We build and sell benchtop CNC routers for wood, plastics and light aluminium work. We need an air-cooled motor spindle of our own for them: a round body held in the machine's clamp, with a collet at the nose.

1. Power: at least 700 W continuous at the cutter, at 21,000 rpm or more. It must also run continuously at 8,000 rpm and half torque.
2. Supply: our simple three-phase inverter, 220 V at 400 Hz, voltage in step with frequency, 5 A limit, no rotor sensing.
3. Tools: ER11 collets to ISO 15488 and M14 x 0.75 nuts, changed with 13 and 17 mm spanners.
4. Cutting forces at the nose: 90 N sideways, 130 N when plunging, 100 N of pull from up-cut bits.
5. Run-out in the taper 0.015 mm at most; balance G2.5 at top speed.
6. Clamp: bored for 65 h7 and 70 mm tall. The spindle goes in from above, nose first. Users shift it by 30 mm, and the clamp must never squeeze a bearing.
7. Size: 260 mm long at most over nut and connector, 75 mm across behind the clamp, 3 kg.
8. Connector: the machine's cable has an M20 x 1 plug for four 2 mm pins on an 11 mm circle. Pins 1 to 3 are phases, pin 4 is earth. No live metal within reach.
9. Environment: fine wood dust and chips, no coolant. The body may run 50 K above the room.
10. Service: a workshop can change the bearings without soldering.
11. Volume 3,000 a year. This is a mid-priced product: cost matters, but not ahead of run-out and life.
12. Making: we have turning, milling, grinding, presses, sheet metal, welding, motor winding and an assembly shop. Regular suppliers do castings, forgings, extrusions, stampings, plastic and rubber mouldings, heat treatment, plating and catalogue parts.

# The design

**What the numbers ask for**

I design for 800 W, and for 100 N sideways, 150 N of push and 110 N of pull at the nose, so the brief's figures have margin. At 400 turns a second, 800 W is 800 / (2π x 400) = 0.32 N m. That is little torque. Stiffness, balance and heat will decide the design.

The inverter cannot sense the rotor, so a permanent-magnet motor is out. An induction motor starts and runs on plain voltage and frequency. It must have two poles: four would turn at only 12,000 rpm on 400 Hz.

**Cooling a body that is gripped all round**

The clamp takes the outside, so there can be no fins there. Blowing air through the winding is the simplest cooling, but it packs the winding and bearings with wood dust. I keep the motor closed and pass the air round it, under a smooth sleeve.

This sets the diameters from outside in:
- sleeve 65 outside, 62 inside
- air ducts 3.5 mm deep, down to a floor of Ø55
- about 1.5 mm of aluminium under the floor
- stator Ø52

A fan on the shaft draws air in at the rear and drives it forward, and it leaves round the nose, where it also clears chips. A separate electric fan would cool better at low speed, but needs its own supply, and the plug has no pins for one.

The narrowest place is the grille in the fan's eye, about 335 mm²; the nose outlets have about 380 mm². I estimate losses of 120 W and a flow of 5 l/s. The air then warms by 120 / (0.005 x 1.2 x 1005) = 20 K.

**The core between stator and sleeve**

The core carries 36 fins, 1.1 mm thick, and four 6 mm ribs that take the end screws. Milling that many ducts over 147 mm would be slow, so the core is sawn from a 6063 extrusion. Its seats are bored from one end in one chucking.

The sleeve, 304 tube, is shrunk on two 12 mm lands. They lie where the core is hollow and can give, clear of the front housing's seat. The sleeve is ground 0.025 under 65, because the core swells it by up to that much.

Only 114 of the sleeve's 160 mm lie between the two bearing housings, and on a plain sleeve nothing would keep the clamp off the rest. So the sleeve is turned down to Ø64.4 over both housings: the first 17 mm, and the last 27 mm before the cowl. A clamp bored to 65 H7 closes by 0.06 at most before it grips the full diameter, so 0.3 deep is enough, and it leaves 1.2 mm of wall. The 70 mm clamp cannot sit on a turned-down end alone: pushed up to the cowl, it still has 43 mm of full diameter to grip.

**Motor**

The stator is 70 mm long with a 25 mm bore; the rotor is Ø24.5, which leaves a gap of 0.25. The pull on the rotor's surface is 0.32 / (π/2 x 0.0245² x 0.07) = 4.8 kPa, modest for an enclosed induction motor.

The cage is 16 copper bars of Ø2.4, brazed into copper rings. A cast aluminium cage of the same section has about 1.6 times the resistance. My estimate of 27 W in the cage would become 43 W, in the part that sheds heat worst, and it would need a casting tool.

Both stacks are stamped from 0.35 mm sheet, interlocked and ground. Polyester film lines and closes the slots.

**Holding the shaft both ways**

The front bearings must pass over the M14 nose thread, so 15 mm is the first standard bore that fits: 7002, 15 x 32 x 9. With the front pair centred 42 mm behind the nose and the rear pair 138 mm further back, 100 N sideways puts 100 x 180 / 138 = 130 N on the front and 30 N on the rear. Bending stress stays near 13 MPa, so the 42CrMo4 shaft is hardened for its taper and seats, not for strength.

One bearing at each end with a spring would be cheaper. But a 40 N spring gives way to 100 N of pull, and a stronger one loads the bearings all day. So the front has a matched pair, back to back, with 70 N preload. Its outer rings are clamped by a screwed cover, its inner rings by a lock nut, the nose disc.

Such a pair unloads one bearing at about 2.8 times its preload, 198 N. Plunging at 150 N plus the rear spring's 40 N makes 190 N. A margin of 4 % on a rule of thumb doesn't show that it holds. Before release I must work out the unloading with the preload's tolerance and a side load, and order a higher preload if it falls short.

The rear pair, 7000C in tandem, slides in its housing against a wave spring. If the shaft runs 50 K warmer than the body, it grows by 138 x 0.0000115 x 50 = 0.08 mm. The spring rate is about 50 N/mm, so preload changes by 4 N. Clamping both ends would turn that growth into bearing load.

**Keeping dust out at 24,000 rpm**

Rubbing seals would heat and wear. A fixed lip on the cover runs in a groove of the nose disc with 0.2 mm radial gap, and the disc flings dust off. At the rear, the bolt's flange runs 0.21 mm clear of the housing. Silicone closes the hole for the leads.

**Rear end and wiring**

A left-hand M6 bolt clamps the rear inner rings and carries the glued fan; the fan's drag tightens it. The shroud stands on the rear housing, guides the air and leads the phase wires past the fan in a duct with 0.8 mm clearance. The cowl bears on the shroud and stays 0.5 mm clear of the sleeve endways, so the four long screws clamp one stack. Fan, shroud and cowl are moulded in PA6-GF30, the last two in its V0 grade; 3,000 a year pays for the tools.

The socket is bought, all-insulated. Its wires run 65 to 80 mm beyond the last cable tie, so it is soldered outside the cowl and the cowl can later be lifted aside.

**Turned parts and bought parts**

Front housing, cover and disc are turned from 303. The front housing's bearing seat, shoulder and spigot are ground in one holding. The rear housing is C45, which expands like the bearings that slide in it. Bearings, spring, collet, nut, screws and socket are catalogue parts.

**Order of assembly**

1. Braze and grind the rotor; wind and varnish the stator; shrink it into the core.
2. Feed the leads through the rear housing, press it in, pour the seal, shrink on the sleeve and screw down the earth wire.
3. Press the rotor on the shaft and balance it. Add the front housing with its bearings and cover, then the nose disc.
4. Slide this unit in from the front and screw it down.
5. Fit spring, washer, rear bearings, bolt and fan.
6. Fit shroud and cowl, solder the socket and screw it on.
7. Test the earth bond and insulation, fit collet and nut, run in and trim the balance.

**Check against the brief**

- Power and speed: to be tested. Estimated slip of 3.2 % gives 23,200 rpm at 800 W.
- 8,000 rpm at half torque: to be tested. The fan slows with the shaft.
- Supply: to be tested; estimated 3.7 A at 800 W.
- Tools: met; ER11 taper, M14 x 0.75, 13 mm flats, 17 mm nut.
- Cutting forces: met by calculation for each force alone; at the brief's 130 N the front pair sees 170 N against 198 N, and at 100 N of pull only 60 N, as the spring takes 40 N. Sideways it carries 130 N, against a static rating of over 2 kN per bearing. Plunging and side load together: not shown; to be worked out as above, then tested.
- Run-out and balance: to be tested. Taper and seats are ground on one axis, and the disc takes trim screws.
- Life: not shown; the bearings' rating life under cutting loads and their grease life at 24,000 rpm have yet to be calculated.
- Clamp: met; 114 mm of full diameter lies between the two bearing housings, against 100 mm needed, and over the housings the sleeve is too small to be gripped. The 65 h7 holds if the sleeve is ground to between 64.970 and 64.975 and the swelling stays within 0.025; gauge it after assembly.
- Size and mass: met; 236 mm long, 67 mm across, 2.7 kg.
- Connector: met; M20 x 1, four 2 mm pins on an 11 mm circle, earth on pin 4; the pins can be touched only with the plug off, when they have no supply.
- Dust: to be tested; the gaps do not touch, so they slow dust rather than stop it.
- Body temperature: to be tested; estimated 35 K over the room.
- Bearing change: met by the layout. It costs two new cable ties and a fresh balance trim.
- Volume: the processes suit 3,000 a year. Cost: not costed.

The winding relies on the inverter's overload trip alone, and polyester slot film wants the winding below 130 °C. Ducts clogged with dust can overheat it at normal current, which that trip does not see. Protection against this is missed. A thermal cut-out must open the winding's star point, where it needs no pins in the plug. It must break at least two of the three phases, since with one open the other two still carry current, and it must not reset by itself and restart the cutter. Its type and its room in the end turns have to be worked out.

Weak spots I accept: the solder cups stand in dusty air, each under a 6 mm sleeve of heat-shrink. The wires bend tightly on their way to the cups; they are bent once and not flexed.

The model that follows has no cut-out yet. I will not release it until it has one.

design.py (build123d, millimetres) builds the pieces and their assembly, and ends with product, the parts list, where each made piece names the folder of its shop programs. Its other words: bodies: what moves as one, the first standing still; joins: how the copies of a body hold; joints: a tree, each at 0 in the pose drawn; after: joints that move first; flexible: thin and springy; stops: copies that meet at the end of a range; order: each copy with the way it comes from, and how far; show: about six seconds of the product at work; stands: false if it is held, hung or bolted down; mounted: what a wall, door or bench holds; comes_out: pulls right out; along: threaded on before the wire is fixed; part_of: the larger machine; in_place: wound, tied or threaded where it sits; yearly: how many are made in a year; spec: the ratings, loads, sizes and flows of such a product; harnesses: wires and cables with their ends, holds and runs, cut to length. Part 1 of 2:

FILE: design.py
"""Air-cooled router spindle, 65 x 188: 800 W at 220 V, 400 Hz and 24,000 rpm, with an ER11 nose.

The inverter sets the speed, limits the current to 5 A and trips on overload. At 800 W the rotor slips 3 to 4 %.
Each piece is built along its own z, which points from the nose to the rear.
A size that ends in _AT is a station, measured rearward from the sleeve's front end.
"""
from math import cos, radians, sin, tan

from build123d import *


LENGTH = 188
SHRINK_FIT = 0.06  # interference of sleeve, stator and rear housing with the core
SLIP_FIT = 0.02
PILOT_FIT = 0.01  # play of the pilots that centre nose disc and rear bolt on the shaft
GAP = 0.2  # labyrinth, radial
FACE_GAP = 0.5  # between faces that must stay apart
EDGE = 0.3  # broken edges
LEAD_IN = 0.5
RELIEF_W, RELIEF_DEEP = 1.5, 0.2  # at thread ends and ground shoulders

# Screws: ISO 4762 M3, four at each end with thread locker; 1 N m in front, 0.15 N m on the plastic cowl
SCREW_D, SCREW_CORE, SCREW_HOLE = 3, 2.5, 3.4
HEAD_D, HEAD_H, HEAD_KEY, HEAD_ROOM = 5.5, 3, 2.5, 6
SCREW_N, SCREW_R = 4, 28.5
FRONT_SCREW_L, COWL_SCREW_L, EARTH_SCREW_L = 10, 25, 6
TAP_DEEP, EARTH_TAP_DEEP, TAP_ROOM = 10, 6, 2  # the drill goes TAP_ROOM further

# Sleeve: 65 h7 for the machine's clamp
SLEEVE_D, SLEEVE_BORE, SLEEVE_L = 65, 62, 160
SLEEVE_END_D = 64.4  # over both bearing housings, where the clamp must not grip
SLEEVE_SWELL = 0.025  # it is ground so much under 65, and grows by no more on the core
SLEEVE_STOP_D = 61  # this step meets the rear housing's lugs
SLEEVE_MOUTH = 0.6  # chamfer that clears the screw heads
NECK_D, NECK_L = 64, 2.5  # under the cowl's rim

# Bearings: bore, outside, width, balls
# The front pair is matched and clamped back to back, and holds the shaft against push and pull; the rear pair slides, in tandem
# Their seals are left out, and the k5 shaft seats and the H6 front seat are drawn at nominal size
FRONT_BORE, FRONT_OD, FRONT_W, FRONT_BALLS = BEARING_7002 = 15, 32, 9, 13
REAR_BORE, REAR_OD, REAR_W, REAR_BALLS = BEARING_7000 = 10, 26, 8, 9
BALL_D = 4.76
FRONT_BEARING_AT = -3
FRONT_SHOULDER_AT = FRONT_BEARING_AT + 2 * FRONT_W

# Front housing
BOSS_D, BOSS_L = 49, 10
FLANGE_D, FLANGE_PROUD = 57, 2
LUG_D, LUG_W, LUG_T = 61.9, 8, 4
LUG_FILLET = 1.6
SPIGOT_D, SPIGOT_END = 51, 12
TAIL_D, TAIL_END, TAIL_BORE = 40, 17, 26

# Bearing cover: M38 x 1 with thread locker; it carries the fixed lip of the labyrinth
COVER_THREAD, COVER_PITCH, COVER_THREAD_L = 38, 1, 4.5
COVER_L = BOSS_L + FRONT_BEARING_AT
COVER_NOSE_D, COVER_RECESS_D, COVER_RECESS = 31.6, 28, 0.5
LIP_D, LIP_H = 27, 2
PEG_D, PEG_R, PEG_DEEP = 2.5, 16, 2.5

# Nose disc: lock nut and flinger; its four M4 holes take a pin spanner, and set screws that trim the balance
DISC_D, DISC_T = 48, 6
PIN_HOLE_D, PIN_HOLE_N, PIN_HOLE_R, PIN_HOLE_MOUTH = 4, 4, 19.5, 5
PIN_HOLE_PITCH, PIN_TAP_DEEP, PIN_HOLE_DEEP = 0.7, 3.5, 4.6
HUB_D, DISC_PITCH, DISC_THREAD_L, DISC_PILOT_L = 20, 1, 6.5, 5  # M15 x 1 with thread locker
DISC_AT = -BOSS_L - FACE_GAP - DISC_T
DISC_L = FRONT_BEARING_AT - DISC_AT

# Collet, bought: ER11 to ISO 15488, for a 1/8 inch shank; the nose takes others from 1 to 7
ER_D, ER_TAPER, ER_GAUGE = 11, 8, 6.3
COLLET_L, COLLET_BORE = 18, 3.175
CONE_L, CONE_ANGLE = 2.5, 30
GROOVE_D, GROOVE_W = 9.5, 2
SLIT_N, SLIT_W, SLIT_DEEP = 6, 0.4, 15.5  # from each end
NOSE_THREAD, NOSE_PITCH, NOSE_THREAD_L = 14, 0.75, 10

# Collet nut, bought: ER11, M14 x 0.75
NUT_AT, NUT_D, NUT_L, NUT_MOUTH = -42, 19, 13.5, 8.5
HEX_AF, HEX_L = 17, 8
NUT_FACE_D, NUT_BEVEL = 16, 1.2
SEAT_D, UNDERCUT_D = 10.1, 12.2
HOOK_D, HOOK_OFF, HOOK_FROM, HOOK_TO = 10.8, 0.5, 2.9, 3.9  # the collet's head springs past this off-centre lip

# Stator: two poles
STATOR_D, STATOR_BORE, STACK_L = 52, 25, 70
SLOT_N, SLOT_TOP, SLOT_FLOOR, SLOT_MOUTH, SLOT_FILLET, TOOTH_W = 12, 13.2, 21.4, 2, 1.2, 2.1
LINER_T, CUFF = 0.2, 2.5
WEDGE_T, WEDGE_LAP, WEDGE_FILLET = 0.25, 3, 0.6  # a U whose legs lap inside the liner
COIL_D, COIL_BORE, COIL_L, COIL_FILLET = 47, 28, 17, 3  # the end turns: 47 % copper where three coils cross
COIL_GAP = 2.5  # from the end turns to either housing
STACK_AT = TAIL_END + COIL_GAP + COIL_L + CUFF
COIL_END_AT = STACK_AT + STACK_L + CUFF + COIL_L

# Rotor: a cage of copper bars, pushed through the stack and brazed into a ring on either face
AIR_GAP, ROTOR_BORE, ROTOR_FIT = 0.25, 14, 0.03
ROTOR_D = STATOR_BORE - 2 * AIR_GAP
BAR_N, BAR_D, BAR_R, BAR_HOLE = 16, 2.4, 10.4, 2.45
RING_D, RING_BORE, RING_L = 24.2, 16.5, 5

# Rear housing, wave spring and thrust washer
REAR_L, REAR_BOSS_D, REAR_BOSS_L, REAR_LUG_T = 23, 33, 11, 3
REAR_LIP_D, REAR_LIP_T = 21, 2
LEAD_HOLE_D, LEAD_R, LEAD_ANGLE = 5, 22.5, 45
EARTH_R, EARTH_ANGLE = 22.5, 125
SPRING_D, SPRING_BORE, SPRING_T, SPRING_H = 25.6, 21.4, 0.35, 1.4  # 40 N on the rear pair, at 950 MPa; 2.2 high when free
WASHER_D, WASHER_T = 25.8, 1.6
REAR_AT = COIL_END_AT + COIL_GAP
REAR_END_AT = REAR_AT + REAR_L
SEAL_AT, SEAL_L = REAR_AT + REAR_BOSS_L, REAR_L - REAR_BOSS_L
SPRING_AT = REAR_AT + REAR_LIP_T
WASHER_AT = SPRING_AT + SPRING_H
REAR_BEARING_AT = WASHER_AT + WASHER_T

# Finned core
# The sleeve grips two lands over the end turns, where the hollow core gives; they leave the front housing's seat free
CORE_AT = LUG_T
CORE_L = REAR_END_AT - REAR_LUG_T - CORE_AT
CORE_D = SLEEVE_BORE - 0.04  # stator and rear housing swell it by 0.055, so that it bears there too
LAND_D, LAND_L = SLEEVE_BORE + SHRINK_FIT, 12
LANDS_FROM = [z - CORE_AT for z in (STACK_AT - CUFF - LAND_L, COIL_END_AT - LAND_L / 2)]
DUCT_FLOOR_D, RIB_W, FIN_W, FIN_N, FIN_FILLET = 55, 6, 1.1, 44, 0.6
FIN_SETBACK = 12  # the fins end short of the four outlets, which stay clear

# Rear bolt, M6 left-hand with thread locker, and fan
BOLT_D, BOLT_PITCH, BOLT_L, BOLT_NECK_D = 6, 1, 14, 4.6
BOLT_PILOT_D, BOLT_PILOT_L = 7, 3.5
BOLT_PAD_D, BOLT_PAD_H, BOLT_FLANGE_T = 14, 0.5, 3
BOLT_FLANGE_D = REAR_OD - 2 * GAP
DRIVE_AF, DRIVE_L, GLUE = 8, 7.5, 0.03
FAN_D, FAN_H, FAN_WALL, FAN_HUB_D, FAN_HUB_H = 37, 7.5, 1.5, 12, 3
BLADE_N, BLADE_T, BLADE_L, BLADE_ROOT = 11, 1.2, 9, 0.4
BOLT_AT = REAR_BEARING_AT + 2 * REAR_W
FAN_AT = BOLT_AT + BOLT_FLANGE_T

# Shaft: places along it count from the nose
NOSE_AT = NUT_AT + ER_GAUGE
FLATS_AF, FLATS_FROM, FLATS_TO = 13, NOSE_THREAD_L + LEAD_IN, 18
LOCK_FROM = FLATS_TO + LEAD_IN
TAPER_END_D, TOOL_ROOM = 7.5, 24
COLLAR_D, COLLAR_L, STOP_D, WAIST_D, LOCK_NECK_D = 19, 9, 16, 13.5, 13.6
BOLT_TAP_DEEP, BOLT_DRILL_DEEP = 16, 19
PILOT_FROM = FRONT_BEARING_AT - DISC_PILOT_L - NOSE_AT
JOURNAL_FROM = FRONT_BEARING_AT + EDGE - NOSE_AT
COLLAR_FROM = FRONT_SHOULDER_AT - NOSE_AT
ROTOR_FROM = STACK_AT - NOSE_AT
REAR_JOURNAL_FROM = REAR_BEARING_AT - NOSE_AT
SHAFT_L = BOLT_AT - FACE_GAP - NOSE_AT

# Fan shroud
DRAFT = 1
SHROUD_D, SHROUD_T, SKIRT_L, FAN_GAP = SLEEVE_STOP_D - 2 * GAP, 1.5, 6, 1
EYE_D, EYE_HUB_D, SPOKE_N, SPOKE_W = 27, 10, 10, 1.2
POST_L, POST_W, POST_R = 5, 7, 27.2
DUCT_D, DUCT_BORE, EARTH_HOLE_D, MOUTH_FILLET = 6.4, 4.4, 2.5, 0.6
TIE_R, TIE_ANGLES = 23.5, (120, 210)  # the ties pass under the disc, 2.5 outside the fan
TIE_BAR_W, TIE_SLOT_W, TIE_SLOT_L = 3, 2, 3.5  # for heat-stabilised cable ties of 2.5 x 1
SHROUD_AT = FAN_AT + FAN_H + FAN_GAP

# Cowl
COWL_D, COWL_L, COWL_FILLET = 67, 20, 0.8
COWL_WALL, COWL_LAP_D, COWL_BOSS_D = 2, 64.5, 8.6
VENT_W, VENT_ARC, VENT_RADII = 3, 45, (17, 22, 27)
SOCKET_BOSS_D, SOCKET_BOSS_HOLE, SOCKET_BOSS_DEEP = 6, 2.3, 8
COWL_AT = LENGTH - BOSS_L - COWL_L
COWL_LAP = SLEEVE_L + FACE_GAP - COWL_AT
COWL_SEAT_AT = SHROUD_AT + SHROUD_T  # the cowl bears on the shroud, clear of the sleeve

# Socket: all-insulated, with four pins and a square flange for four screws
SOCKET_D, SOCKET_HOLE, SOCKET_BORE, SOCKET_FRONT, SOCKET_BACK = 20, 20.2, 17, 16, 2
SOCKET_FLANGE_W, SOCKET_FLANGE_T, SOCKET_SCREW_R, SOCKET_SCREW_HOLE = 26, 2.5, 14, 3.2
SOCKET_SCREW = 2.9, 9.5, 5.5, 2.4  # thread, length, head across and high
INSERT_L, CONTACT_D, CONTACT_R, CONTACT_L, CUP_L = 7, 2, 5.5, 20, 4
SOCKET_AT = COWL_AT + COWL_L
PIN_ANGLES = {"U": 45, "V": 315, "W": 225, "PE": 135}  # pins 1 to 4, clockwise from the key as the plug meets them

# Earth point on the rear housing's outer face: a crimped M3 ring terminal under a DIN 7980 washer
TERMINAL_T, TERMINAL_TURN = 0.8, 100  # tightening the screw turns it away from the fan
EARTH_REACH = 16  # from the screw to where its wire rises through the shroud
LOCK_WASHER_D, LOCK_WASHER_T = 5.6, 1
EARTH_TERMINAL = Rot(0, 0, EARTH_ANGLE) * Pos(EARTH_R, 0) * Rot(0, 0, TERMINAL_TURN)
EARTH_WIRE = EARTH_TERMINAL * Pos(EARTH_REACH, 0)

# Wiring: the winding's three leads in one glass-braid sleeve, and the earth wire
WIRE, AMPS = "0.75 mm2 PTFE 600 V", 5
PHASES = {"U": "brown", "V": "black", "W": "grey"}
WIRE_D, BUNDLE_D = 1.6, 4  # one wire, and the three leads in their sleeve
LANE_R = 20.5  # on the shroud the leads pass between the cowl's screw wells and its bosses
LOOPS = {"W": 65, "V": 65, "PE": 80, "U": 77}  # lengths after the last tie, innermost first: the socket is soldered 45 off the cowl
LOOP_R, LOOP_TURN_R, LOOP_TURN_ANGLE = 17.5, 12, 315  # the innermost loop, and the place round which all turn in to the socket
CUP_SLEEVE_D, CUP_SLEEVE_L, CUP_BEND = 2.6, 6, 5  # heat-shrink over each solder cup, and the wire's bend before it
LANE_AT, LOOP_AT = (COWL_SEAT_AT + GAP + d / 2 for d in (BUNDLE_D, WIRE_D))

CUT = Mode.SUBTRACT
UP = (Align.CENTER, Align.CENTER, Align.MIN)


def barrel(d, start, end, mode=Mode.ADD):
    """A cylinder on the axis, added to the piece in hand or cut from it."""
    with Locations((0, 0, min(start, end))):
        Cylinder(d / 2, abs(end - start), align=UP, mode=mode)


def rim(piece, d, z):
    """The round edge of diameter d at height z."""
    return piece.edges().filter_by(GeomType.CIRCLE).filter_by(lambda e: abs(2 * e.radius - d) + abs(e.arc_center.Z - z) < 1e-3)


def taper_d(z):
    """Diameter of the collet's 8 degree cone, z behind its face."""
    return ER_D - 2 * (z - ER_GAUGE) * tan(radians(ER_TAPER))


def cone_d(z):
    """Diameter of the collet's 30 degree cone, z behind its face."""
    return ER_D - 2 * (CONE_L - z) * tan(radians(CONE_ANGLE))


def cone_z(d):
    return CONE_L - (ER_D - d) / 2 / tan(radians(CONE_ANGLE))


TAPER_L = (ER_D - TAPER_END_D) / 2 / tan(radians(ER_TAPER))


def make_sleeve():
    with BuildPart() as sleeve:
        barrel(SLEEVE_END_D, 0, SLEEVE_L - NECK_L)
        barrel(NECK_D, 0, SLEEVE_L)
        barrel(SLEEVE_D, TAIL_END, REAR_AT)  # the clamp grips here, between the bearing housings
        with Locations((0, 0, TAIL_END - LEAD_IN)):  # leads the sleeve into the clamp
            Cone(SLEEVE_END_D / 2, SLEEVE_D / 2, LEAD_IN, align=UP)
        with Locations((0, 0, REAR_AT)):
            Cone(SLEEVE_D / 2, SLEEVE_END_D / 2, LEAD_IN, align=UP)
        barrel(SLEEVE_STOP_D, 0, SLEEVE_L, CUT)
        barrel(SLEEVE_BORE, 0, REAR_END_AT, CUT)
        chamfer(rim(sleeve, SLEEVE_END_D, 0) + rim(sleeve, SLEEVE_STOP_D, SLEEVE_L), EDGE)
        chamfer(rim(sleeve, SLEEVE_BORE, 0), SLEEVE_MOUTH)
    return sleeve.part


def core_section(d):
    """The extrusion's outline: ribs for the screws, and fins between the air ducts."""
    with BuildSketch() as section:
        for count, width, first in ((SCREW_N, RIB_W, 0), (FIN_N, FIN_W, 180 / FIN_N)):
            with PolarLocations(d / 2, count, first):
                Rectangle(d / 4, width)
        Circle(DUCT_FLOOR_D / 2)
        fillet(section.vertices().filter_by(lambda v: abs(Vector(v).length - DUCT_FLOOR_D / 2) < 1e-3), FIN_FILLET)
        Circle(d / 2, mode=Mode.INTERSECT)
    return section.sketch


def make_core():
    with BuildPart() as core:
        extrude(core_section(LAND_D), CORE_L)
        with BuildSketch(Plane.XZ):  # the tips are turned down, except at the lands
            with Locations((CORE_D / 2, 0)):
                Rectangle(FIN_W, CORE_L, align=Align.MIN)
            with Locations(*[(CORE_D / 2, z) for z in LANDS_FROM]):
                Rectangle(FIN_W, LAND_L, align=Align.MIN, mode=CUT)
        revolve(axis=Axis.Z, mode=CUT)
        with BuildSketch():
            Circle(SLEEVE_D / 2)
            Circle(FLANGE_D / 2, mode=CUT)
            with PolarLocations(SCREW_R, SCREW_N):
                Rectangle(SLEEVE_D / 2, LUG_W, mode=CUT)
        extrude(amount=FIN_SETBACK, mode=CUT)
        barrel(SPIGOT_D, 0, CORE_L, CUT)
        barrel(STATOR_D - SHRINK_FIT, STACK_AT - CORE_AT, CORE_L, CUT)
        chamfer(rim(core, SPIGOT_D, 0) + rim(core, STATOR_D - SHRINK_FIT, CORE_L), EDGE)
        with PolarLocations(SCREW_R, SCREW_N):
            for face, way in ((0, 1), (CORE_L, -1)):
                barrel(SCREW_D, face, face + way * TAP_DEEP, CUT)
                barrel(SCREW_CORE, face, face + way * (TAP_DEEP + TAP_ROOM), CUT)
    return core.part


def slot_half_width(x, inset=0):
    """Half a slot at x from the axis, between teeth with parallel flanks."""
    half = radians(180 / SLOT_N)
    return x * tan(half) - (TOOTH_W / 2 + inset) / cos(half)


def slot_corners(inner, outer, inset):
    return [(x, side * slot_half_width(x, inset)) for x, side in ((inner, -1), (outer, -1), (outer, 1), (inner, 1))]


def slot_section(top, inset=0):
    with BuildSketch() as slot:
        Polygon(*slot_corners(top, SLOT_FLOOR - inset, inset), align=None)
        fillet(slot.vertices().group_by(Axis.X)[-1], SLOT_FILLET - inset)
    return slot.sketch


def slot_top_section(inset=0):
    """The top of the lined slot, as far down as the wedge's legs go."""
    with BuildSketch() as top:
        Polygon(*slot_corners(SLOT_TOP + inset, SLOT_TOP + WEDGE_LAP, LINER_T + inset), align=None)
        fillet(top.vertices().group_by(Axis.X)[0], WEDGE_FILLET - inset)
    return top.sketch


def make_stator_stack(stock=0):
    with BuildPart() as stack:
        with BuildSketch():
            Circle(STATOR_D / 2 + stock)
            Circle(STATOR_BORE / 2 - stock, mode=CUT)
            with PolarLocations(0, SLOT_N):
                add(slot_section(SLOT_TOP), mode=CUT)
            with PolarLocations(STATOR_BORE / 2, SLOT_N):
                Rectangle(2 * SLOT_MOUTH, SLOT_MOUTH, mode=CUT)
        extrude(amount=STACK_L)
    return stack.part


def make_slot_liner():
    with BuildPart() as liner:
        with BuildSketch(Plane.XY.offset(-CUFF)):
            add(slot_section(SLOT_TOP))
            add(slot_section(SLOT_TOP, LINER_T), mode=CUT)
        extrude(amount=STACK_L + 2 * CUFF)
    return liner.part


def make_slot_wedge():
    with BuildPart() as wedge:
        with BuildSketch(Plane.XY.offset(-CUFF)):
            add(slot_top_section())
            add(slot_top_section(WEDGE_T), mode=CUT)
        extrude(amount=STACK_L + 2 * CUFF)
    return wedge.part


def make_winding():
    # Coils, phase paper, star point and the glass tape round the end turns are drawn as the room that they fill
    with BuildPart() as winding:
        with BuildSketch(Plane.XZ) as ends:  # the end turns
            with Locations(*[((COIL_D + COIL_BORE) / 4, z) for z in (-CUFF - COIL_L / 2, STACK_L + CUFF + COIL_L / 2)]):
                Rectangle((COIL_D - COIL_BORE) / 2, COIL_L)
            corners = ends.vertices().group_by(Axis.Y)
            fillet(corners[0] + corners[-1], COIL_FILLET)
        revolve(axis=Axis.Z)
        with BuildSketch(Plane.XY.offset(-CUFF)):
            with PolarLocations(0, SLOT_N):
                add(slot_top_section(WEDGE_T) + slot_section(SLOT_TOP + WEDGE_LAP, LINER_T))
        extrude(amount=STACK_L + 2 * CUFF)
    return winding.part


def make_rotor_stack(stock=0):
    with BuildPart() as stack:
        with BuildSketch():
            Circle(ROTOR_D / 2 + stock)
            Circle(ROTOR_BORE / 2 - stock, mode=CUT)
            with PolarLocations(BAR_R, BAR_N):
                Circle(BAR_HOLE / 2, mode=CUT)
        extrude(amount=STACK_L)
    return stack.part


def make_rotor_bar():
    with BuildPart() as bar:
        barrel(BAR_D, -RING_L, STACK_L + RING_L)
    return bar.part


def make_rotor_ring():
    with BuildPart() as ring:
        barrel(RING_D, 0, RING_L)
        barrel(RING_BORE, 0, RING_L, CUT)
        with PolarLocations(BAR_R, BAR_N):
            barrel(BAR_HOLE, 0, RING_L, CUT)
    return ring.part


SHAFT_RELIEFS = [  # root diameter, front side
    (LOCK_NECK_D, PILOT_FROM - RELIEF_W),
    (FRONT_BORE - 2 * RELIEF_DEEP, COLLAR_FROM - RELIEF_W),
    (ROTOR_BORE - 2 * RELIEF_DEEP, ROTOR_FROM),
    (REAR_BORE - 2 * RELIEF_DEEP, REAR_JOURNAL_FROM),
]


def make_shaft():
    with BuildPart() as shaft:
        barrel(NOSE_THREAD, 0, LOCK_FROM + LEAD_IN)  # M14 x 0.75 for the ER11 nut
        barrel(FRONT_BORE, LOCK_FROM + LEAD_IN, PILOT_FROM)  # M15 x 1
        barrel(FRONT_BORE - PILOT_FIT, PILOT_FROM, JOURNAL_FROM)  # centres the nose disc and leads the bearings on
        barrel(FRONT_BORE, JOURNAL_FROM, COLLAR_FROM)  # 7002 seat
        barrel(COLLAR_D, COLLAR_FROM, COLLAR_FROM + COLLAR_L)
        barrel(STOP_D, COLLAR_FROM + COLLAR_L, ROTOR_FROM)
        barrel(ROTOR_BORE + ROTOR_FIT, ROTOR_FROM, ROTOR_FROM + STACK_L)
        barrel(WAIST_D, ROTOR_FROM + STACK_L, REAR_JOURNAL_FROM)
        barrel(REAR_BORE, REAR_JOURNAL_FROM, SHAFT_L)  # 7000 seat
        chamfer(rim(shaft, NOSE_THREAD, 0) + rim(shaft, REAR_BORE, SHAFT_L), LEAD_IN)
        with Locations((0, 0, LOCK_FROM)):
            Cone(NOSE_THREAD / 2, FRONT_BORE / 2, LEAD_IN, align=UP)
        with Locations((0, 0, ROTOR_FROM + STACK_L)):  # leads the rotor on
            Cone((ROTOR_BORE + ROTOR_FIT) / 2, WAIST_D / 2, 2 * LEAD_IN, align=UP)
        with BuildSketch(Plane.XZ):
            with Locations(*[(d / 2, z) for d, z in SHAFT_RELIEFS]):
                Rectangle(RELIEF_W, RELIEF_W, align=Align.MIN)
            Polygon((0, 0), (ER_D / 2, 0), (TAPER_END_D / 2, TAPER_L), (TAPER_END_D / 2, TOOL_ROOM), (0, TOOL_ROOM), align=None)  # ER11 taper
        revolve(axis=Axis.Z, mode=CUT)
        with Locations((0, 0, FLATS_FROM)), PolarLocations(FLATS_AF, 2):
            Box(FLATS_AF, FLATS_AF, FLATS_TO - FLATS_FROM, align=UP, mode=CUT)
        barrel(BOLT_PILOT_D, SHAFT_L - BOLT_PILOT_L, SHAFT_L, CUT)
        barrel(BOLT_D, SHAFT_L - BOLT_TAP_DEEP, SHAFT_L, CUT)
        barrel(BOLT_D - BOLT_PITCH, SHAFT_L - BOLT_DRILL_DEEP, SHAFT_L, CUT)
    return shaft.part


def lug_section(d):
    """The flange of both housings: the cooling air passes between its lugs."""
    with BuildSketch() as section:
        with PolarLocations(SCREW_R, SCREW_N):
            Rectangle(LUG_W, LUG_W)
        Circle(d / 2)
        fillet(section.vertices().filter_by(lambda v: abs(Vector(v).length - d / 2) < 1e-3), LUG_FILLET)
        Circle(LUG_D / 2, mode=Mode.INTERSECT)
        with PolarLocations(SCREW_R, SCREW_N):
            Circle(SCREW_HOLE / 2, mode=CUT)
    return section.sketch


def make_front_housing():
    with BuildPart() as housing:
        extrude(lug_section(FLANGE_D), LUG_T)
        barrel(FLANGE_D, -FLANGE_PROUD, 0)
        barrel(BOSS_D, -BOSS_L, 0)
        barrel(SPIGOT_D - SLIP_FIT, LUG_T, SPIGOT_END)
        barrel(TAIL_D, SPIGOT_END, TAIL_END)
        chamfer(rim(housing, BOSS_D, -BOSS_L) + rim(housing, FLANGE_D, -FLANGE_PROUD), EDGE)
        chamfer(rim(housing, SPIGOT_D - SLIP_FIT, SPIGOT_END) + rim(housing, TAIL_D, TAIL_END), LEAD_IN)
        barrel(TAIL_BORE, -BOSS_L, TAIL_END, CUT)
        barrel(FRONT_OD, -BOSS_L, FRONT_SHOULDER_AT, CUT)  # 7002 seat
        barrel(FRONT_OD + 2 * RELIEF_DEEP, FRONT_SHOULDER_AT - RELIEF_W, FRONT_SHOULDER_AT, CUT)
        barrel(COVER_THREAD, -BOSS_L, COVER_THREAD_L - BOSS_L, CUT)
        barrel(COVER_THREAD + 2 * RELIEF_DEEP, COVER_THREAD_L - BOSS_L, COVER_THREAD_L - BOSS_L + RELIEF_W, CUT)
        with PolarLocations(SCREW_R, SCREW_N):
            barrel(HEAD_ROOM, -FLANGE_PROUD, 0, CUT)
    return housing.part


def make_bearing_cover():
    with BuildPart() as cover:
        barrel(COVER_THREAD, 0, COVER_THREAD_L)
        chamfer(cover.edges().filter_by(GeomType.CIRCLE), LEAD_IN)
        barrel(COVER_NOSE_D, 0, COVER_L)  # bears on the outer ring only
        barrel(LIP_D, -LIP_H, 0)
        barrel(HUB_D + 2 * GAP, -LIP_H, COVER_L, CUT)
        barrel(COVER_RECESS_D, COVER_L - COVER_RECESS, COVER_L, CUT)
        with PolarLocations(PEG_R, 2):
            barrel(PEG_D, 0, PEG_DEEP, CUT)
    return cover.part


def make_nose_disc():
    with BuildPart() as disc:
        barrel(DISC_D, 0, DISC_T)
        chamfer(disc.edges().filter_by(GeomType.CIRCLE), EDGE)
        barrel(LIP_D + 2 * GAP, DISC_T - LIP_H, DISC_T, CUT)  # the cover's lip runs in this groove
        barrel(HUB_D, 0, DISC_L)
        barrel(FRONT_BORE, 0, DISC_L, CUT)  # the thread, and behind its relief the pilot bore
        barrel(FRONT_BORE + 2 * RELIEF_DEEP, DISC_THREAD_L, DISC_THREAD_L + RELIEF_W, CUT)
        with Locations(Plane.XY.reverse()), PolarLocations(PIN_HOLE_R, PIN_HOLE_N):
            CounterSinkHole(PIN_HOLE_D / 2, PIN_HOLE_MOUTH / 2, PIN_TAP_DEEP, 90)
            Hole((PIN_HOLE_D - PIN_HOLE_PITCH) / 2, PIN_HOLE_DEEP)
    return disc.part


def make_collet():
    groove_end = CONE_L + GROOVE_W
    with BuildPart() as collet:
        with BuildSketch(Plane.XZ):
            Polygon((0, 0), (cone_d(0) / 2, 0), (ER_D / 2, CONE_L), (GROOVE_D / 2, CONE_L), (GROOVE_D / 2, groove_end),
                    (taper_d(groove_end) / 2, groove_end), (taper_d(COLLET_L) / 2, COLLET_L), (0, COLLET_L), align=None)
        revolve(axis=Axis.Z)
        barrel(COLLET_BORE, 0, COLLET_L, CUT)
        for z, first in ((0, 0), (COLLET_L - SLIT_DEEP, 180 / SLIT_N)):
            with Locations((0, 0, z)), PolarLocations(ER_D / 2, SLIT_N, first):
                Box(ER_D, SLIT_W, SLIT_DEEP, align=UP, mode=CUT)
    return collet.part


def make_collet_nut():
    with BuildPart() as nut:
        with BuildSketch(Plane.XZ):
            Polygon((NUT_MOUTH / 2, 0), (NUT_FACE_D / 2, 0), (NUT_D / 2, NUT_BEVEL), (NUT_D / 2, NUT_L), (SEAT_D / 2, NUT_L),
                    (SEAT_D / 2, cone_z(SEAT_D)), (NUT_MOUTH / 2, cone_z(NUT_MOUTH)), align=None)
        revolve(axis=Axis.Z)
        chamfer(rim(nut, NUT_D, NUT_L), LEAD_IN)
        barrel(UNDERCUT_D, cone_z(SEAT_D), HOOK_FROM, CUT)
        with Locations((HOOK_OFF, 0)):
            barrel(HOOK_D, HOOK_FROM, HOOK_TO, CUT)
        barrel(NOSE_THREAD + 2 * RELIEF_DEEP, HOOK_TO, HOOK_TO + RELIEF_W, CUT)
        barrel(NOSE_THREAD, HOOK_TO, NUT_L, CUT)
        with BuildSketch():
            Circle(NUT_D)
            RegularPolygon(HEX_AF / 2, 6, major_radius=False, mode=CUT)
        extrude(amount=HEX_L, mode=CUT)
    return nut.part


def make_rear_housing():
    with BuildPart() as housing:
        extrude(Pos(0, 0, REAR_L - REAR_LUG_T) * lug_section(DUCT_FLOOR_D), REAR_LUG_T)
        barrel(STATOR_D, REAR_BOSS_L, REAR_L)  # pressed into the stator's bore of the core
        barrel(REAR_BOSS_D, 0, REAR_BOSS_L)
        barrel(REAR_LIP_D, 0, REAR_L, CUT)
        barrel(REAR_OD + SLIP_FIT, REAR_LIP_T, REAR_L, CUT)  # 7000 seat: the outer rings slide
        chamfer(rim(housing, REAR_BOSS_D, 0) + rim(housing, STATOR_D, REAR_BOSS_L) + rim(housing, REAR_OD + SLIP_FIT, REAR_L), LEAD_IN)
        with PolarLocations(LEAD_R, 1, LEAD_ANGLE):
            barrel(LEAD_HOLE_D, REAR_BOSS_L, REAR_L, CUT)
        with PolarLocations(EARTH_R, 1, EARTH_ANGLE):
            barrel(SCREW_D, REAR_L - EARTH_TAP_DEEP, REAR_L, CUT)
            barrel(SCREW_CORE, REAR_L - EARTH_TAP_DEEP - TAP_ROOM, REAR_L, CUT)
    return housing.part


def make_lead_seal():
    """Silicone round the leads: it takes their pull, and keeps the dusty cooling air out of the motor."""
    with BuildPart() as seal:
        barrel(LEAD_HOLE_D, 0, SEAL_L)
        barrel(BUNDLE_D, 0, SEAL_L, CUT)  # it also soaks the braid and fills it between the leads
    return seal.part


def make_thrust_washer():
    with BuildPart() as washer:
        barrel(WASHER_D, 0, WASHER_T)
        barrel(REAR_LIP_D, 0, WASHER_T, CUT)
    return washer.part


def drive_section(play=0):
    """The bolt's hexagon: it drives the fan, and stands out of its hub for a socket spanner."""
    with BuildSketch() as section:
        RegularPolygon(DRIVE_AF / 2 + play, 6, major_radius=False)
    return section.sketch


def make_rear_bolt():
    with BuildPart() as bolt:
        barrel(BOLT_D, -BOLT_L, -BOLT_PILOT_L - RELIEF_W)
        chamfer(rim(bolt, BOLT_D, -BOLT_L), LEAD_IN)
        barrel(BOLT_NECK_D, -BOLT_L, 0)
        barrel(BOLT_PILOT_D - PILOT_FIT, -BOLT_PILOT_L, 0)
        barrel(BOLT_PAD_D, 0, BOLT_PAD_H)  # bears on the inner ring only
        barrel(BOLT_FLANGE_D, BOLT_PAD_H, BOLT_FLANGE_T)
        with BuildSketch(Plane.XY.offset(BOLT_FLANGE_T)):
            add(drive_section())
        extrude(amount=DRIVE_L)
    return bolt.part


def make_fan():
    with BuildPart() as fan:
        barrel(FAN_D, 0, FAN_WALL)
        with BuildSketch(Plane.XY.offset(FAN_WALL)):
            with PolarLocations((FAN_D - BLADE_L) / 2 - 2 * BLADE_ROOT, BLADE_N):
                Rectangle(BLADE_L, BLADE_T)
        extrude(amount=FAN_H - FAN_WALL, taper=DRAFT)
        barrel(FAN_HUB_D, 0, FAN_HUB_H)
        plate = fan.faces().filter_by(Plane.XY).group_by(Axis.Z)[1][0]
        fillet([edge for root in plate.inner_wires() for edge in root.edges()], BLADE_ROOT)
        extrude(drive_section(GLUE), FAN_HUB_H, mode=CUT)
    return fan.part


def make_fan_shroud():
    post_h = SHROUD_AT - REAR_END_AT
    duct_l = post_h - GAP
    lean = post_h * tan(radians(DRAFT / 2))
    with BuildPart() as shroud:
        with BuildSketch():
            Circle(SHROUD_D / 2)
            Circle(EYE_D / 2, mode=CUT)
            Circle((EYE_D + EYE_HUB_D) / 4 + SPOKE_W / 2)  # a grille keeps the leads out of the fan's eye
            Circle((EYE_D + EYE_HUB_D) / 4 - SPOKE_W / 2, mode=CUT)
            Circle(EYE_HUB_D / 2)
            with PolarLocations(EYE_D / 3, SPOKE_N):
                Rectangle(EYE_D / 2, SPOKE_W)
            with Locations(EARTH_WIRE):
                Circle(EARTH_HOLE_D / 2, mode=CUT)
            for angle in TIE_ANGLES:  # a cable tie goes round the bar between two slots
                with PolarLocations(TIE_R, 1, angle), GridLocations(TIE_BAR_W + TIE_SLOT_W, 0, 2, 1):
                    RectangleRounded(TIE_SLOT_W, TIE_SLOT_L, EDGE, mode=CUT)
        extrude(amount=SHROUD_T)
        with Locations((0, 0, -SKIRT_L)):  # the skirt reaches into the sleeve
            Cone(SHROUD_D / 2 - lean, SHROUD_D / 2, SKIRT_L, align=UP)
            Cone(SHROUD_D / 2 - SHROUD_T + lean, SHROUD_D / 2 - SHROUD_T, SKIRT_L, align=UP, mode=CUT)
        with BuildSketch():  # the posts stand on the rear housing's lugs
            with PolarLocations(POST_R, SCREW_N):
                Rectangle(POST_L, POST_W)
        extrude(amount=-post_h, taper=DRAFT / 2)
        with BuildSketch(Plane.XY.offset(SHROUD_T)):
            with PolarLocations(SCREW_R + SCREW_HOLE, SCREW_N):
                SlotCenterToCenter(2 * SCREW_HOLE, SCREW_HOLE)
        extrude(amount=-post_h - SHROUD_T, taper=-DRAFT / 2, mode=CUT)
        with Locations((0, 0, -duct_l)), PolarLocations(LEAD_R, 1, LEAD_ANGLE):  # the duct keeps the leads off the fan
            Cone(DUCT_D / 2 - lean, DUCT_D / 2, duct_l, align=UP)
            Cone(DUCT_BORE / 2 + lean, DUCT_BORE / 2, duct_l + SHROUD_T, align=UP, mode=CUT)
        fillet(rim(shroud, DUCT_BORE, SHROUD_T) + rim(shroud, EARTH_HOLE_D, SHROUD_T), MOUTH_FILLET)  # the wires bend over these edges
    return shroud.part


def make_cowl():
    seat, roof = COWL_SEAT_AT - COWL_AT, COWL_L - COWL_WALL
    boss_h = SOCKET_BOSS_DEEP + SOCKET_BOSS_HOLE / 2
    lean = (roof - seat) * tan(radians(DRAFT))
    with BuildPart() as cowl:
        with BuildSketch():
            Circle(COWL_D / 2)
        extrude(amount=COWL_L, taper=DRAFT)
        fillet(cowl.edges().group_by(Axis.Z)[-1], COWL_FILLET)
        barrel(COWL_LAP_D, 0, COWL_LAP, CUT)
        with BuildSketch(Plane.XY.offset(COWL_LAP)):
            Circle(COWL_D / 2 - COWL_WALL)
        extrude(amount=roof - COWL_LAP, taper=DRAFT, mode=CUT)
        fillet(cowl.edges(Select.LAST).group_by(Axis.Z)[-1], COWL_WALL / 4)
        with Locations((0, 0, seat)), PolarLocations(SCREW_R, SCREW_N):  # wells for the screw heads
            Cone(COWL_BOSS_D / 2, COWL_BOSS_D / 2 + lean, roof - seat, align=UP)
            barrel(SCREW_HOLE, 0, COWL_WALL, CUT)
            with Locations((0, 0, COWL_WALL)):
                Cone(HEAD_ROOM / 2, HEAD_ROOM / 2 + lean, roof - seat, align=UP, mode=CUT)
        with Locations((0, 0, COWL_L - boss_h)), PolarLocations(SOCKET_SCREW_R, SCREW_N):  # blind bosses for the socket's screws
            Cone(SOCKET_BOSS_D / 2, SOCKET_BOSS_D / 2 + lean, boss_h, align=UP)
            barrel(SOCKET_BOSS_HOLE, boss_h - SOCKET_BOSS_DEEP, boss_h, CUT)
        with BuildSketch(Plane.XY.offset(roof)):
            Circle(SOCKET_HOLE / 2)
            for r in VENT_RADII:
                with PolarLocations(0, SCREW_N, 180 / SCREW_N):
                    SlotArc(Edge.make_circle(r, start_angle=-VENT_ARC / 2, end_angle=VENT_ARC / 2), VENT_W)
        extrude(amount=COWL_WALL, mode=CUT)
    return cowl.part


def make_outer_ring(bore, od, width, _):
    mean = (bore + od) / 4
    high, low = mean + 0.2 * BALL_D, mean + 0.47 * BALL_D
    with BuildPart() as ring:
        with BuildSketch(Plane.XZ):  # a high shoulder at the back, relieved at the front
            Polygon((high, 0), (od / 2, 0), (od / 2, width), (low, width), (low, width / 2), (high, width / 2), align=None)
            with Locations((mean, width / 2)):
                Circle(0.52 * BALL_D, mode=CUT)
        revolve(axis=Axis.Z)
        chamfer(rim(ring, od, 0) + rim(ring, od, width), EDGE)
    return ring.part


def make_inner_ring(bore, od, width, balls):
    mean = (bore + od) / 4
    with BuildPart() as ring:
        with BuildSketch(Plane.XZ):
            with Locations((bore / 2, 0)):
                Rectangle(mean - 0.3 * BALL_D - bore / 2, width, align=Align.MIN)
            with Locations((mean, width / 2)):  # the cage
                Rectangle(0.24 * BALL_D, 0.86 * width)
        revolve(axis=Axis.Z)
        chamfer(rim(ring, bore, 0) + rim(ring, bore, width), EDGE)
        with Locations((0, 0, width / 2)), PolarLocations(mean, balls):
            Sphere(BALL_D / 2)
    return ring.part


def make_wave_spring():
    wave = (SPRING_H - SPRING_T) / 2
    turns = [radians(a) for a in range(0, 360, 10)]
    rims = [Edge.make_spline([(d / 2 * cos(a), d / 2 * sin(a), wave + wave * cos(3 * a)) for a in turns], periodic=True) for d in (SPRING_BORE, SPRING_D)]
    with BuildPart() as spring:
        extrude(Face.make_surface_from_curves(*rims), amount=SPRING_T, dir=(0, 0, 1))
    return spring.part


def make_screw(length):
    with BuildPart() as screw:
        barrel(HEAD_D, 0, HEAD_H)
        barrel(SCREW_D, -length, 0)
        chamfer(rim(screw, HEAD_D, HEAD_H) + rim(screw, SCREW_D, -length), EDGE)
        with BuildSketch(Plane.XY.offset(HEAD_H)):
            RegularPolygon(HEAD_KEY / 2, 6, major_radius=False)
        extrude(amount=-HEAD_H / 2, mode=CUT)
    return screw.part


def make_lock_washer():
    with BuildPart() as washer:
        barrel(LOCK_WASHER_D, 0, LOCK_WASHER_T)
        barrel(LOCK_WASHER_D - 2 * LOCK_WASHER_T, 0, LOCK_WASHER_T, CUT)
        with Locations(Location((0, LOCK_WASHER_D / 2, LOCK_WASHER_T / 2), (0, 30, 0))):  # the slanting split
            Box(0.2, LOCK_WASHER_D, LOCK_WASHER_D, mode=CUT)
    return washer.part


def make_socket_shell():
    with BuildPart() as shell:
        with BuildSketch():
            RectangleRounded(SOCKET_FLANGE_W, SOCKET_FLANGE_W, SOCKET_SCREW_HOLE, rotation=45)
            with PolarLocations(SOCKET_SCREW_R, SCREW_N):
                Circle(SOCKET_SCREW_HOLE / 2, mode=CUT)
        extrude(amount=SOCKET_FLANGE_T)
        barrel(SOCKET_D, -SOCKET_BACK, SOCKET_FRONT)  # M20 x 1 for the cable plug
        chamfer(rim(shell, SOCKET_D, SOCKET_FRONT), EDGE)
        barrel(SOCKET_BORE, -SOCKET_BACK, SOCKET_FRONT, CUT)
        with Locations((0, SOCKET_BORE / 2, INSERT_L - SOCKET_BACK)):  # the slot for the plug's key
            Box(2.2, 1.2, SOCKET_FRONT, align=UP, mode=CUT)
    return shell.part


def make_socket_insert():
    with BuildPart() as insert:
        barrel(SOCKET_BORE, -SOCKET_BACK, INSERT_L - SOCKET_BACK)
        with PolarLocations(CONTACT_R, len(PIN_ANGLES), PIN_ANGLES["U"]):
            barrel(CONTACT_D, -SOCKET_BACK, INSERT_L, CUT)
    return insert.part


def make_socket_pins():
    end = -SOCKET_BACK - CUP_L
    with BuildPart() as pins:
        with PolarLocations(CONTACT_R, len(PIN_ANGLES), PIN_ANGLES["U"]):
            barrel(CONTACT_D, end, end + CONTACT_L)
            barrel(0.64 * CONTACT_D, end, end + CUP_L - LEAD_IN, CUT)  # solder cups
    return pins.part


def make_cup_sleeve():
    with BuildPart() as sleeve:
        barrel(CUP_SLEEVE_D, -CUP_SLEEVE_L, 0)
        barrel(CONTACT_D, -CUP_SLEEVE_L, 0, CUT)  # beyond the cup it shrinks on to the wire
    return sleeve.part


def make_socket_screw():
    d, length, head_d, head_h = SOCKET_SCREW
    with BuildPart() as screw:
        barrel(head_d, 0, head_h)
        fillet(rim(screw, head_d, head_h), head_h / 2)
        barrel(d, -length, 0)
        with Locations((0, 0, head_h)), PolarLocations(0, 2, angular_range=180):  # the cross recess
            Box(d, d / 4, head_h, mode=CUT)
    return screw.part


AXIS = Location((0, 0, COWL_D / 2), (-90, 0, 0))
FLIP = Rot(180, 0, 0)
DISC_TURN, NUT_TURN, COLLET_TURN = 5, 3, 40


def at(station, angle=0, r=0):
    """A place at that station, turned about the axis and r away from it."""
    return AXIS * Rot(0, 0, angle) * Pos(r, 0, station)


def around(station, count, r=0):
    return [at(station, 360 / count * i, r) for i in range(count)]

front_bearings = [at(FRONT_BEARING_AT + FRONT_W) * way for way in (Rot(), FLIP)]
rear_bearings = [at(REAR_BEARING_AT + i * REAR_W) for i in range(2)]
earth_point = at(REAR_END_AT) * EARTH_TERMINAL

if __name__ == "__main__":
    liner, wedge, bar, ring = make_slot_liner(), make_slot_wedge(), make_rotor_bar(), make_rotor_ring()
    front_screw, cowl_screw, socket_screw = make_screw(FRONT_SCREW_L), make_screw(COWL_SCREW_L), make_socket_screw()
    front_outer, front_inner = make_outer_ring(*BEARING_7002), make_inner_ring(*BEARING_7002)
    rear_outer, rear_inner = make_outer_ring(*BEARING_7000), make_inner_ring(*BEARING_7000)
    cup_sleeve = make_cup_sleeve()
    assembly = Compound(children=[
        at(0) * make_sleeve(),  # Sleeve-1
        at(CORE_AT) * make_core(),  # Finned core-1
        at(STACK_AT) * make_stator_stack(),  # Stator stack-1
        *[place * liner for place in around(STACK_AT, SLOT_N)],  # Slot liner
        at(STACK_AT) * make_winding(),  # Winding-1
        *[place * wedge for place in around(STACK_AT, SLOT_N)],  # Slot wedge
        at(0) * make_front_housing(),  # Front housing-1
        *[place * FLIP * front_screw for place in around(0, SCREW_N, SCREW_R)],  # Front screw
        *[place * front_outer for place in front_bearings],  # Front bearing outer ring
        *[place * front_inner for place in front_bearings],  # Front bearing inner ring
        at(-BOSS_L) * make_bearing_cover(),  # Bearing cover-1
        at(NOSE_AT) * make_shaft(),  # Shaft-1
        at(STACK_AT) * make_rotor_stack(),  # Rotor stack-1
        *[place * bar for place in around(STACK_AT, BAR_N, BAR_R)],  # Rotor bar
        *[at(station) * ring for station in (STACK_AT - RING_L, STACK_AT + STACK_L)],  # Rotor ring
        at(DISC_AT, DISC_TURN) * make_nose_disc(),  # Nose disc-1
        at(NUT_AT, COLLET_TURN) * make_collet(),  # Collet-1
        at(NUT_AT, NUT_TURN) * make_collet_nut(),  # Collet nut-1
        at(REAR_AT) * make_rear_housing(),  # Rear housing-1
        at(SEAL_AT, LEAD_ANGLE, LEAD_R) * make_lead_seal(),  # Lead seal-1
        earth_point * Pos(0, 0, TERMINAL_T) * make_lock_washer(),  # Earth lock washer-1
        earth_point * Pos(0, 0, TERMINAL_T + LOCK_WASHER_T) * make_screw(EARTH_SCREW_L),  # Earth screw-1
        at(SPRING_AT) * make_wave_spring(),  # Wave spring-1
        at(WASHER_AT) * make_thrust_washer(),  # Thrust washer-1
        *[place * rear_outer for place in rear_bearings],  # Rear bearing outer ring
        *[place * rear_inner for place in rear_bearings],  # Rear bearing inner ring
        at(BOLT_AT) * make_rear_bolt(),  # Rear bolt-1
        at(FAN_AT) * make_fan(),  # Fan-1
        at(SHROUD_AT) * make_fan_shroud(),  # Fan shroud-1
        at(COWL_AT) * make_cowl(),  # Cowl-1
        *[place * cowl_screw for place in around(COWL_SEAT_AT + COWL_WALL, SCREW_N, SCREW_R)],  # Cowl screw
        at(SOCKET_AT) * make_socket_shell(),  # Socket shell-1
        at(SOCKET_AT) * make_socket_insert(),  # Socket insert-1
        at(SOCKET_AT) * make_socket_pins(),  # Socket pins-1
        *[at(SOCKET_AT - SOCKET_BACK, angle, CONTACT_R) * cup_sleeve for angle in PIN_ANGLES.values()],  # Cup sleeve
        *[place * socket_screw for place in around(SOCKET_AT + SOCKET_FLANGE_T, SCREW_N, SOCKET_SCREW_R)],  # Socket screw
    ])


def copies(name, count):
    return [f"{name}-{i + 1}" for i in range(count)]


def point(place):
    return list(place.position)


def made(name, material, finish, *threads, **more):
    return {name: {"folder": name.lower().replace(" ", "_"), "material": material, "finish": finish, "threads": list(threads), **more}}


def thread(male, d, pitch, start, end, **hand):
    return {"male": male, "d": d, "pitch": pitch, "from": [0, 0, start], "to": [0, 0, end], **hand}


def bearing(name, number, sizes, grams):
    unit = f"angular contact bearing {number}, {sizes[0]} x {sizes[1]} x {sizes[2]}, 15 deg, P4, sealed and greased"
    return {f"{name} {ring} ring": {"bought": unit, "material": "bearing steel 100Cr6", "finish": "ground steel", "grams": grams / 2} for ring in ("outer", "inner")}


def tangent(angle):
    return list(at(0, angle).y_axis.direction)


def lane(angle, r=LANE_R, lift=0):
    """A point of the wires' way over the shroud."""
    return point(at(LANE_AT + lift, angle, r))


def service_loop(i, net):
    """One wire from the last tie to its cup. The four stay loose, so that they slide under the cowl's bosses."""
    r = LOOP_R + i * (WIRE_D + GAP)
    turn = at(LOOP_AT, LOOP_TURN_ANGLE, LOOP_TURN_R)
    way = [at(LOOP_AT, 270, r), *[turn * Rot(0, 0, angle) * Pos(r - LOOP_TURN_R, 0) for angle in (0, 45, 90)]]
    foot = at(LOOP_AT, PIN_ANGLES[net], CONTACT_R).position
    bend = Plane(foot, x_dir=way[-1].position - foot, z_dir=REARWARD).location * Pos(CUP_BEND, 0, CUP_BEND)
    way += [bend * Rot(0, angle, 0) * Pos(0, 0, -CUP_BEND) for angle in (0, 30, 60)]
    return ["tie 2", LOOPS[net], *map(point, way), f"pin {net}"]


def put(*names, way, travel):
    return {"put": list(names), "from": way, "travel": travel}


REARWARD, FORWARD = [0, 1, 0], [0, -1, 0]
CUPS_AT = SOCKET_AT - SOCKET_BACK - CUP_L
SOCKET = "circular power socket, size 20, nylon shell with square flange, 4 pins, 400 V, 10 A"
CUP_SLEEVES = copies("Cup sleeve", len(PIN_ANGLES))
LINERS, WEDGES, BARS, RINGS = copies("Slot liner", SLOT_N), copies("Slot wedge", SLOT_N), copies("Rotor bar", BAR_N), copies("Rotor ring", 2)

product = {
    "name": "Air-cooled router spindle, 65 mm, 800 W",
    "yearly": 3000,
    "part_of": "CNC router",
    "stands": False,
    "mounted": ["Sleeve-1"],
    "pieces": {
        **made("Sleeve", "stainless steel 304", "polished stainless steel"),
        **made("Finned core", "aluminium 6063-T6", "aluminium"),
        **made("Stator stack", "electrical steel M270-35A", "steel"),
        **made("Slot liner", "polyester film", "white plastic"),
        **made("Winding", "copper winding", "copper"),
        **made("Slot wedge", "polyester film", "white plastic", flexible=True),
        **made("Front housing", "stainless steel 303", "stainless steel", thread(False, COVER_THREAD, COVER_PITCH, -BOSS_L, COVER_THREAD_L - BOSS_L)),
        **made("Bearing cover", "stainless steel 303", "stainless steel", thread(True, COVER_THREAD, COVER_PITCH, 0, COVER_THREAD_L)),
        **made("Shaft", "alloy steel 42CrMo4", "ground steel", thread(True, NOSE_THREAD, NOSE_PITCH, 0, NOSE_THREAD_L),
               thread(True, FRONT_BORE, DISC_PITCH, LOCK_FROM, PILOT_FROM - RELIEF_W),
               thread(False, BOLT_D, BOLT_PITCH, SHAFT_L - BOLT_PILOT_L, SHAFT_L - BOLT_TAP_DEEP, left=True)),
        **made("Rotor stack", "electrical steel M270-35A", "steel"),
        **made("Rotor bar", "copper ETP", "copper"),
        **made("Rotor ring", "copper ETP", "copper"),
        **made("Nose disc", "stainless steel 303", "stainless steel", thread(False, FRONT_BORE, DISC_PITCH, 0, DISC_THREAD_L)),
        **made("Rear housing", "steel C45", "zinc steel"),
        **made("Lead seal", "silicone", "white rubber"),
        **made("Thrust washer", "steel C45", "ground steel"),
        **made("Rear bolt", "aluminium 7075-T6", "aluminium", thread(True, BOLT_D, BOLT_PITCH, -BOLT_L, -BOLT_PILOT_L - RELIEF_W, left=True)),
        **made("Fan", "PA6-GF30", "black plastic"),
        **made("Fan shroud", "PA6-GF30 V0", "black plastic"),
        **made("Cowl", "PA6-GF30 V0", "#565a66 plastic"),
        "Collet": {"bought": f"ER11 collet, ISO 15488, {COLLET_BORE} mm", "material": "spring steel", "finish": "ground steel", "grams": 7},
        "Collet nut": {"bought": "ER11 collet nut, ISO 15488, M14 x 0.75, hexagon 17, balanced", "material": "alloy steel 42CrMo4", "finish": "blackened steel", "grams": 14,
                       "threads": [thread(False, NOSE_THREAD, NOSE_PITCH, NUT_L, HOOK_TO + RELIEF_W)]},
        **bearing("Front bearing", "7002C DB (matched pair, 70 N preload)", BEARING_7002, 30),
        **bearing("Rear bearing", "7000C", BEARING_7000, 19),
        "Wave spring": {"bought": f"wave spring washer for bearing 6000, {SPRING_D} x {SPRING_BORE} x {SPRING_T}, 40 N", "material": "spring steel", "finish": "bright steel", "grams": 0.4, "flexible": True},
        "Front screw": {"bought": f"ISO4762 M3x{FRONT_SCREW_L}", "finish": "blackened steel"},
        "Cowl screw": {"bought": f"ISO4762 M3x{COWL_SCREW_L}", "finish": "blackened steel"},
        "Earth screw": {"bought": f"ISO4762 M3x{EARTH_SCREW_L}", "finish": "zinc steel"},
        "Earth lock washer": {"bought": "spring lock washer M3, DIN 7980, square section, 3.1 x 5.6 x 1", "material": "zinc steel", "finish": "zinc steel", "grams": 0.1},
        "Socket shell": {"bought": SOCKET, "material": "PA66 V0", "finish": "black plastic", "grams": 3},
        "Socket insert": {"bought": SOCKET, "material": "phenolic", "finish": "black plastic", "grams": 2},
        "Socket pins": {"bought": SOCKET, "material": "brass, silver plated", "finish": "brass", "grams": 2},
        "Cup sleeve": {"bought": f"heat-shrink tube 3.2/1.6 x {CUP_SLEEVE_L}, 600 V, 125 C, flame-retardant", "material": "polyolefin", "finish": "black plastic", "grams": 0.02, "flexible": True},
        "Socket screw": {"bought": f"TAPPING {SOCKET_SCREW[0]}x{SOCKET_SCREW[1]}", "finish": "blackened steel"},
    },
    "bodies": {
        "frame": ["Sleeve-1"],
        "rotor": ["Shaft-1", "Rotor stack-1", *BARS, *RINGS, "Nose disc-1", "Rear bolt-1", "Fan-1", *copies("Front bearing inner ring", 2), *copies("Rear bearing inner ring", 2)],
        "nut": ["Collet nut-1", "Collet-1"],
    },
    "joins": [
        *[[name, "Finned core-1", "press"] for name in ("Sleeve-1", "Stator stack-1", "Rear housing-1")],  # sleeve and stator are shrink fits
        *[[name, other, "glue"] for name in LINERS + WEDGES for other in ("Stator stack-1", "Winding-1")],  # the varnish
        ["Rotor stack-1", "Shaft-1", "press"],
        *[[bar, ring, "braze"] for bar in BARS for ring in RINGS],
        ["Lead seal-1", "Rear housing-1", "glue"],
        ["Fan-1", "Rear bolt-1", "glue"],
        ["Collet-1", "Collet nut-1", "snap"],
        ["Socket insert-1", "Socket shell-1", "press"],
        ["Socket pins-1", "Socket insert-1", "press"],
        *[[name, "Socket pins-1", "press"] for name in CUP_SLEEVES],  # shrunk on
    ],
    "joints": [
        {"name": "spin", "type": "hinge", "on": "frame", "moves": "rotor", "at": point(at(0)), "axis": FORWARD},
        # At 0 the collet grips its nominal shank. On one 0.5 smaller the nut goes 2.2 further; the collet is drawn rigid
        {"name": "nut", "type": "screw", "on": "rotor", "moves": "nut", "at": point(at(NOSE_AT)), "axis": FORWARD, "pitch": NOSE_PITCH,
         "range": [0, 360 * (NUT_L - ER_GAUGE) / NOSE_PITCH], "comes_out": True},
    ],
    "stops": [{"joint": "nut", "at": 0, "between": ["Collet-1", "Shaft-1"]}],
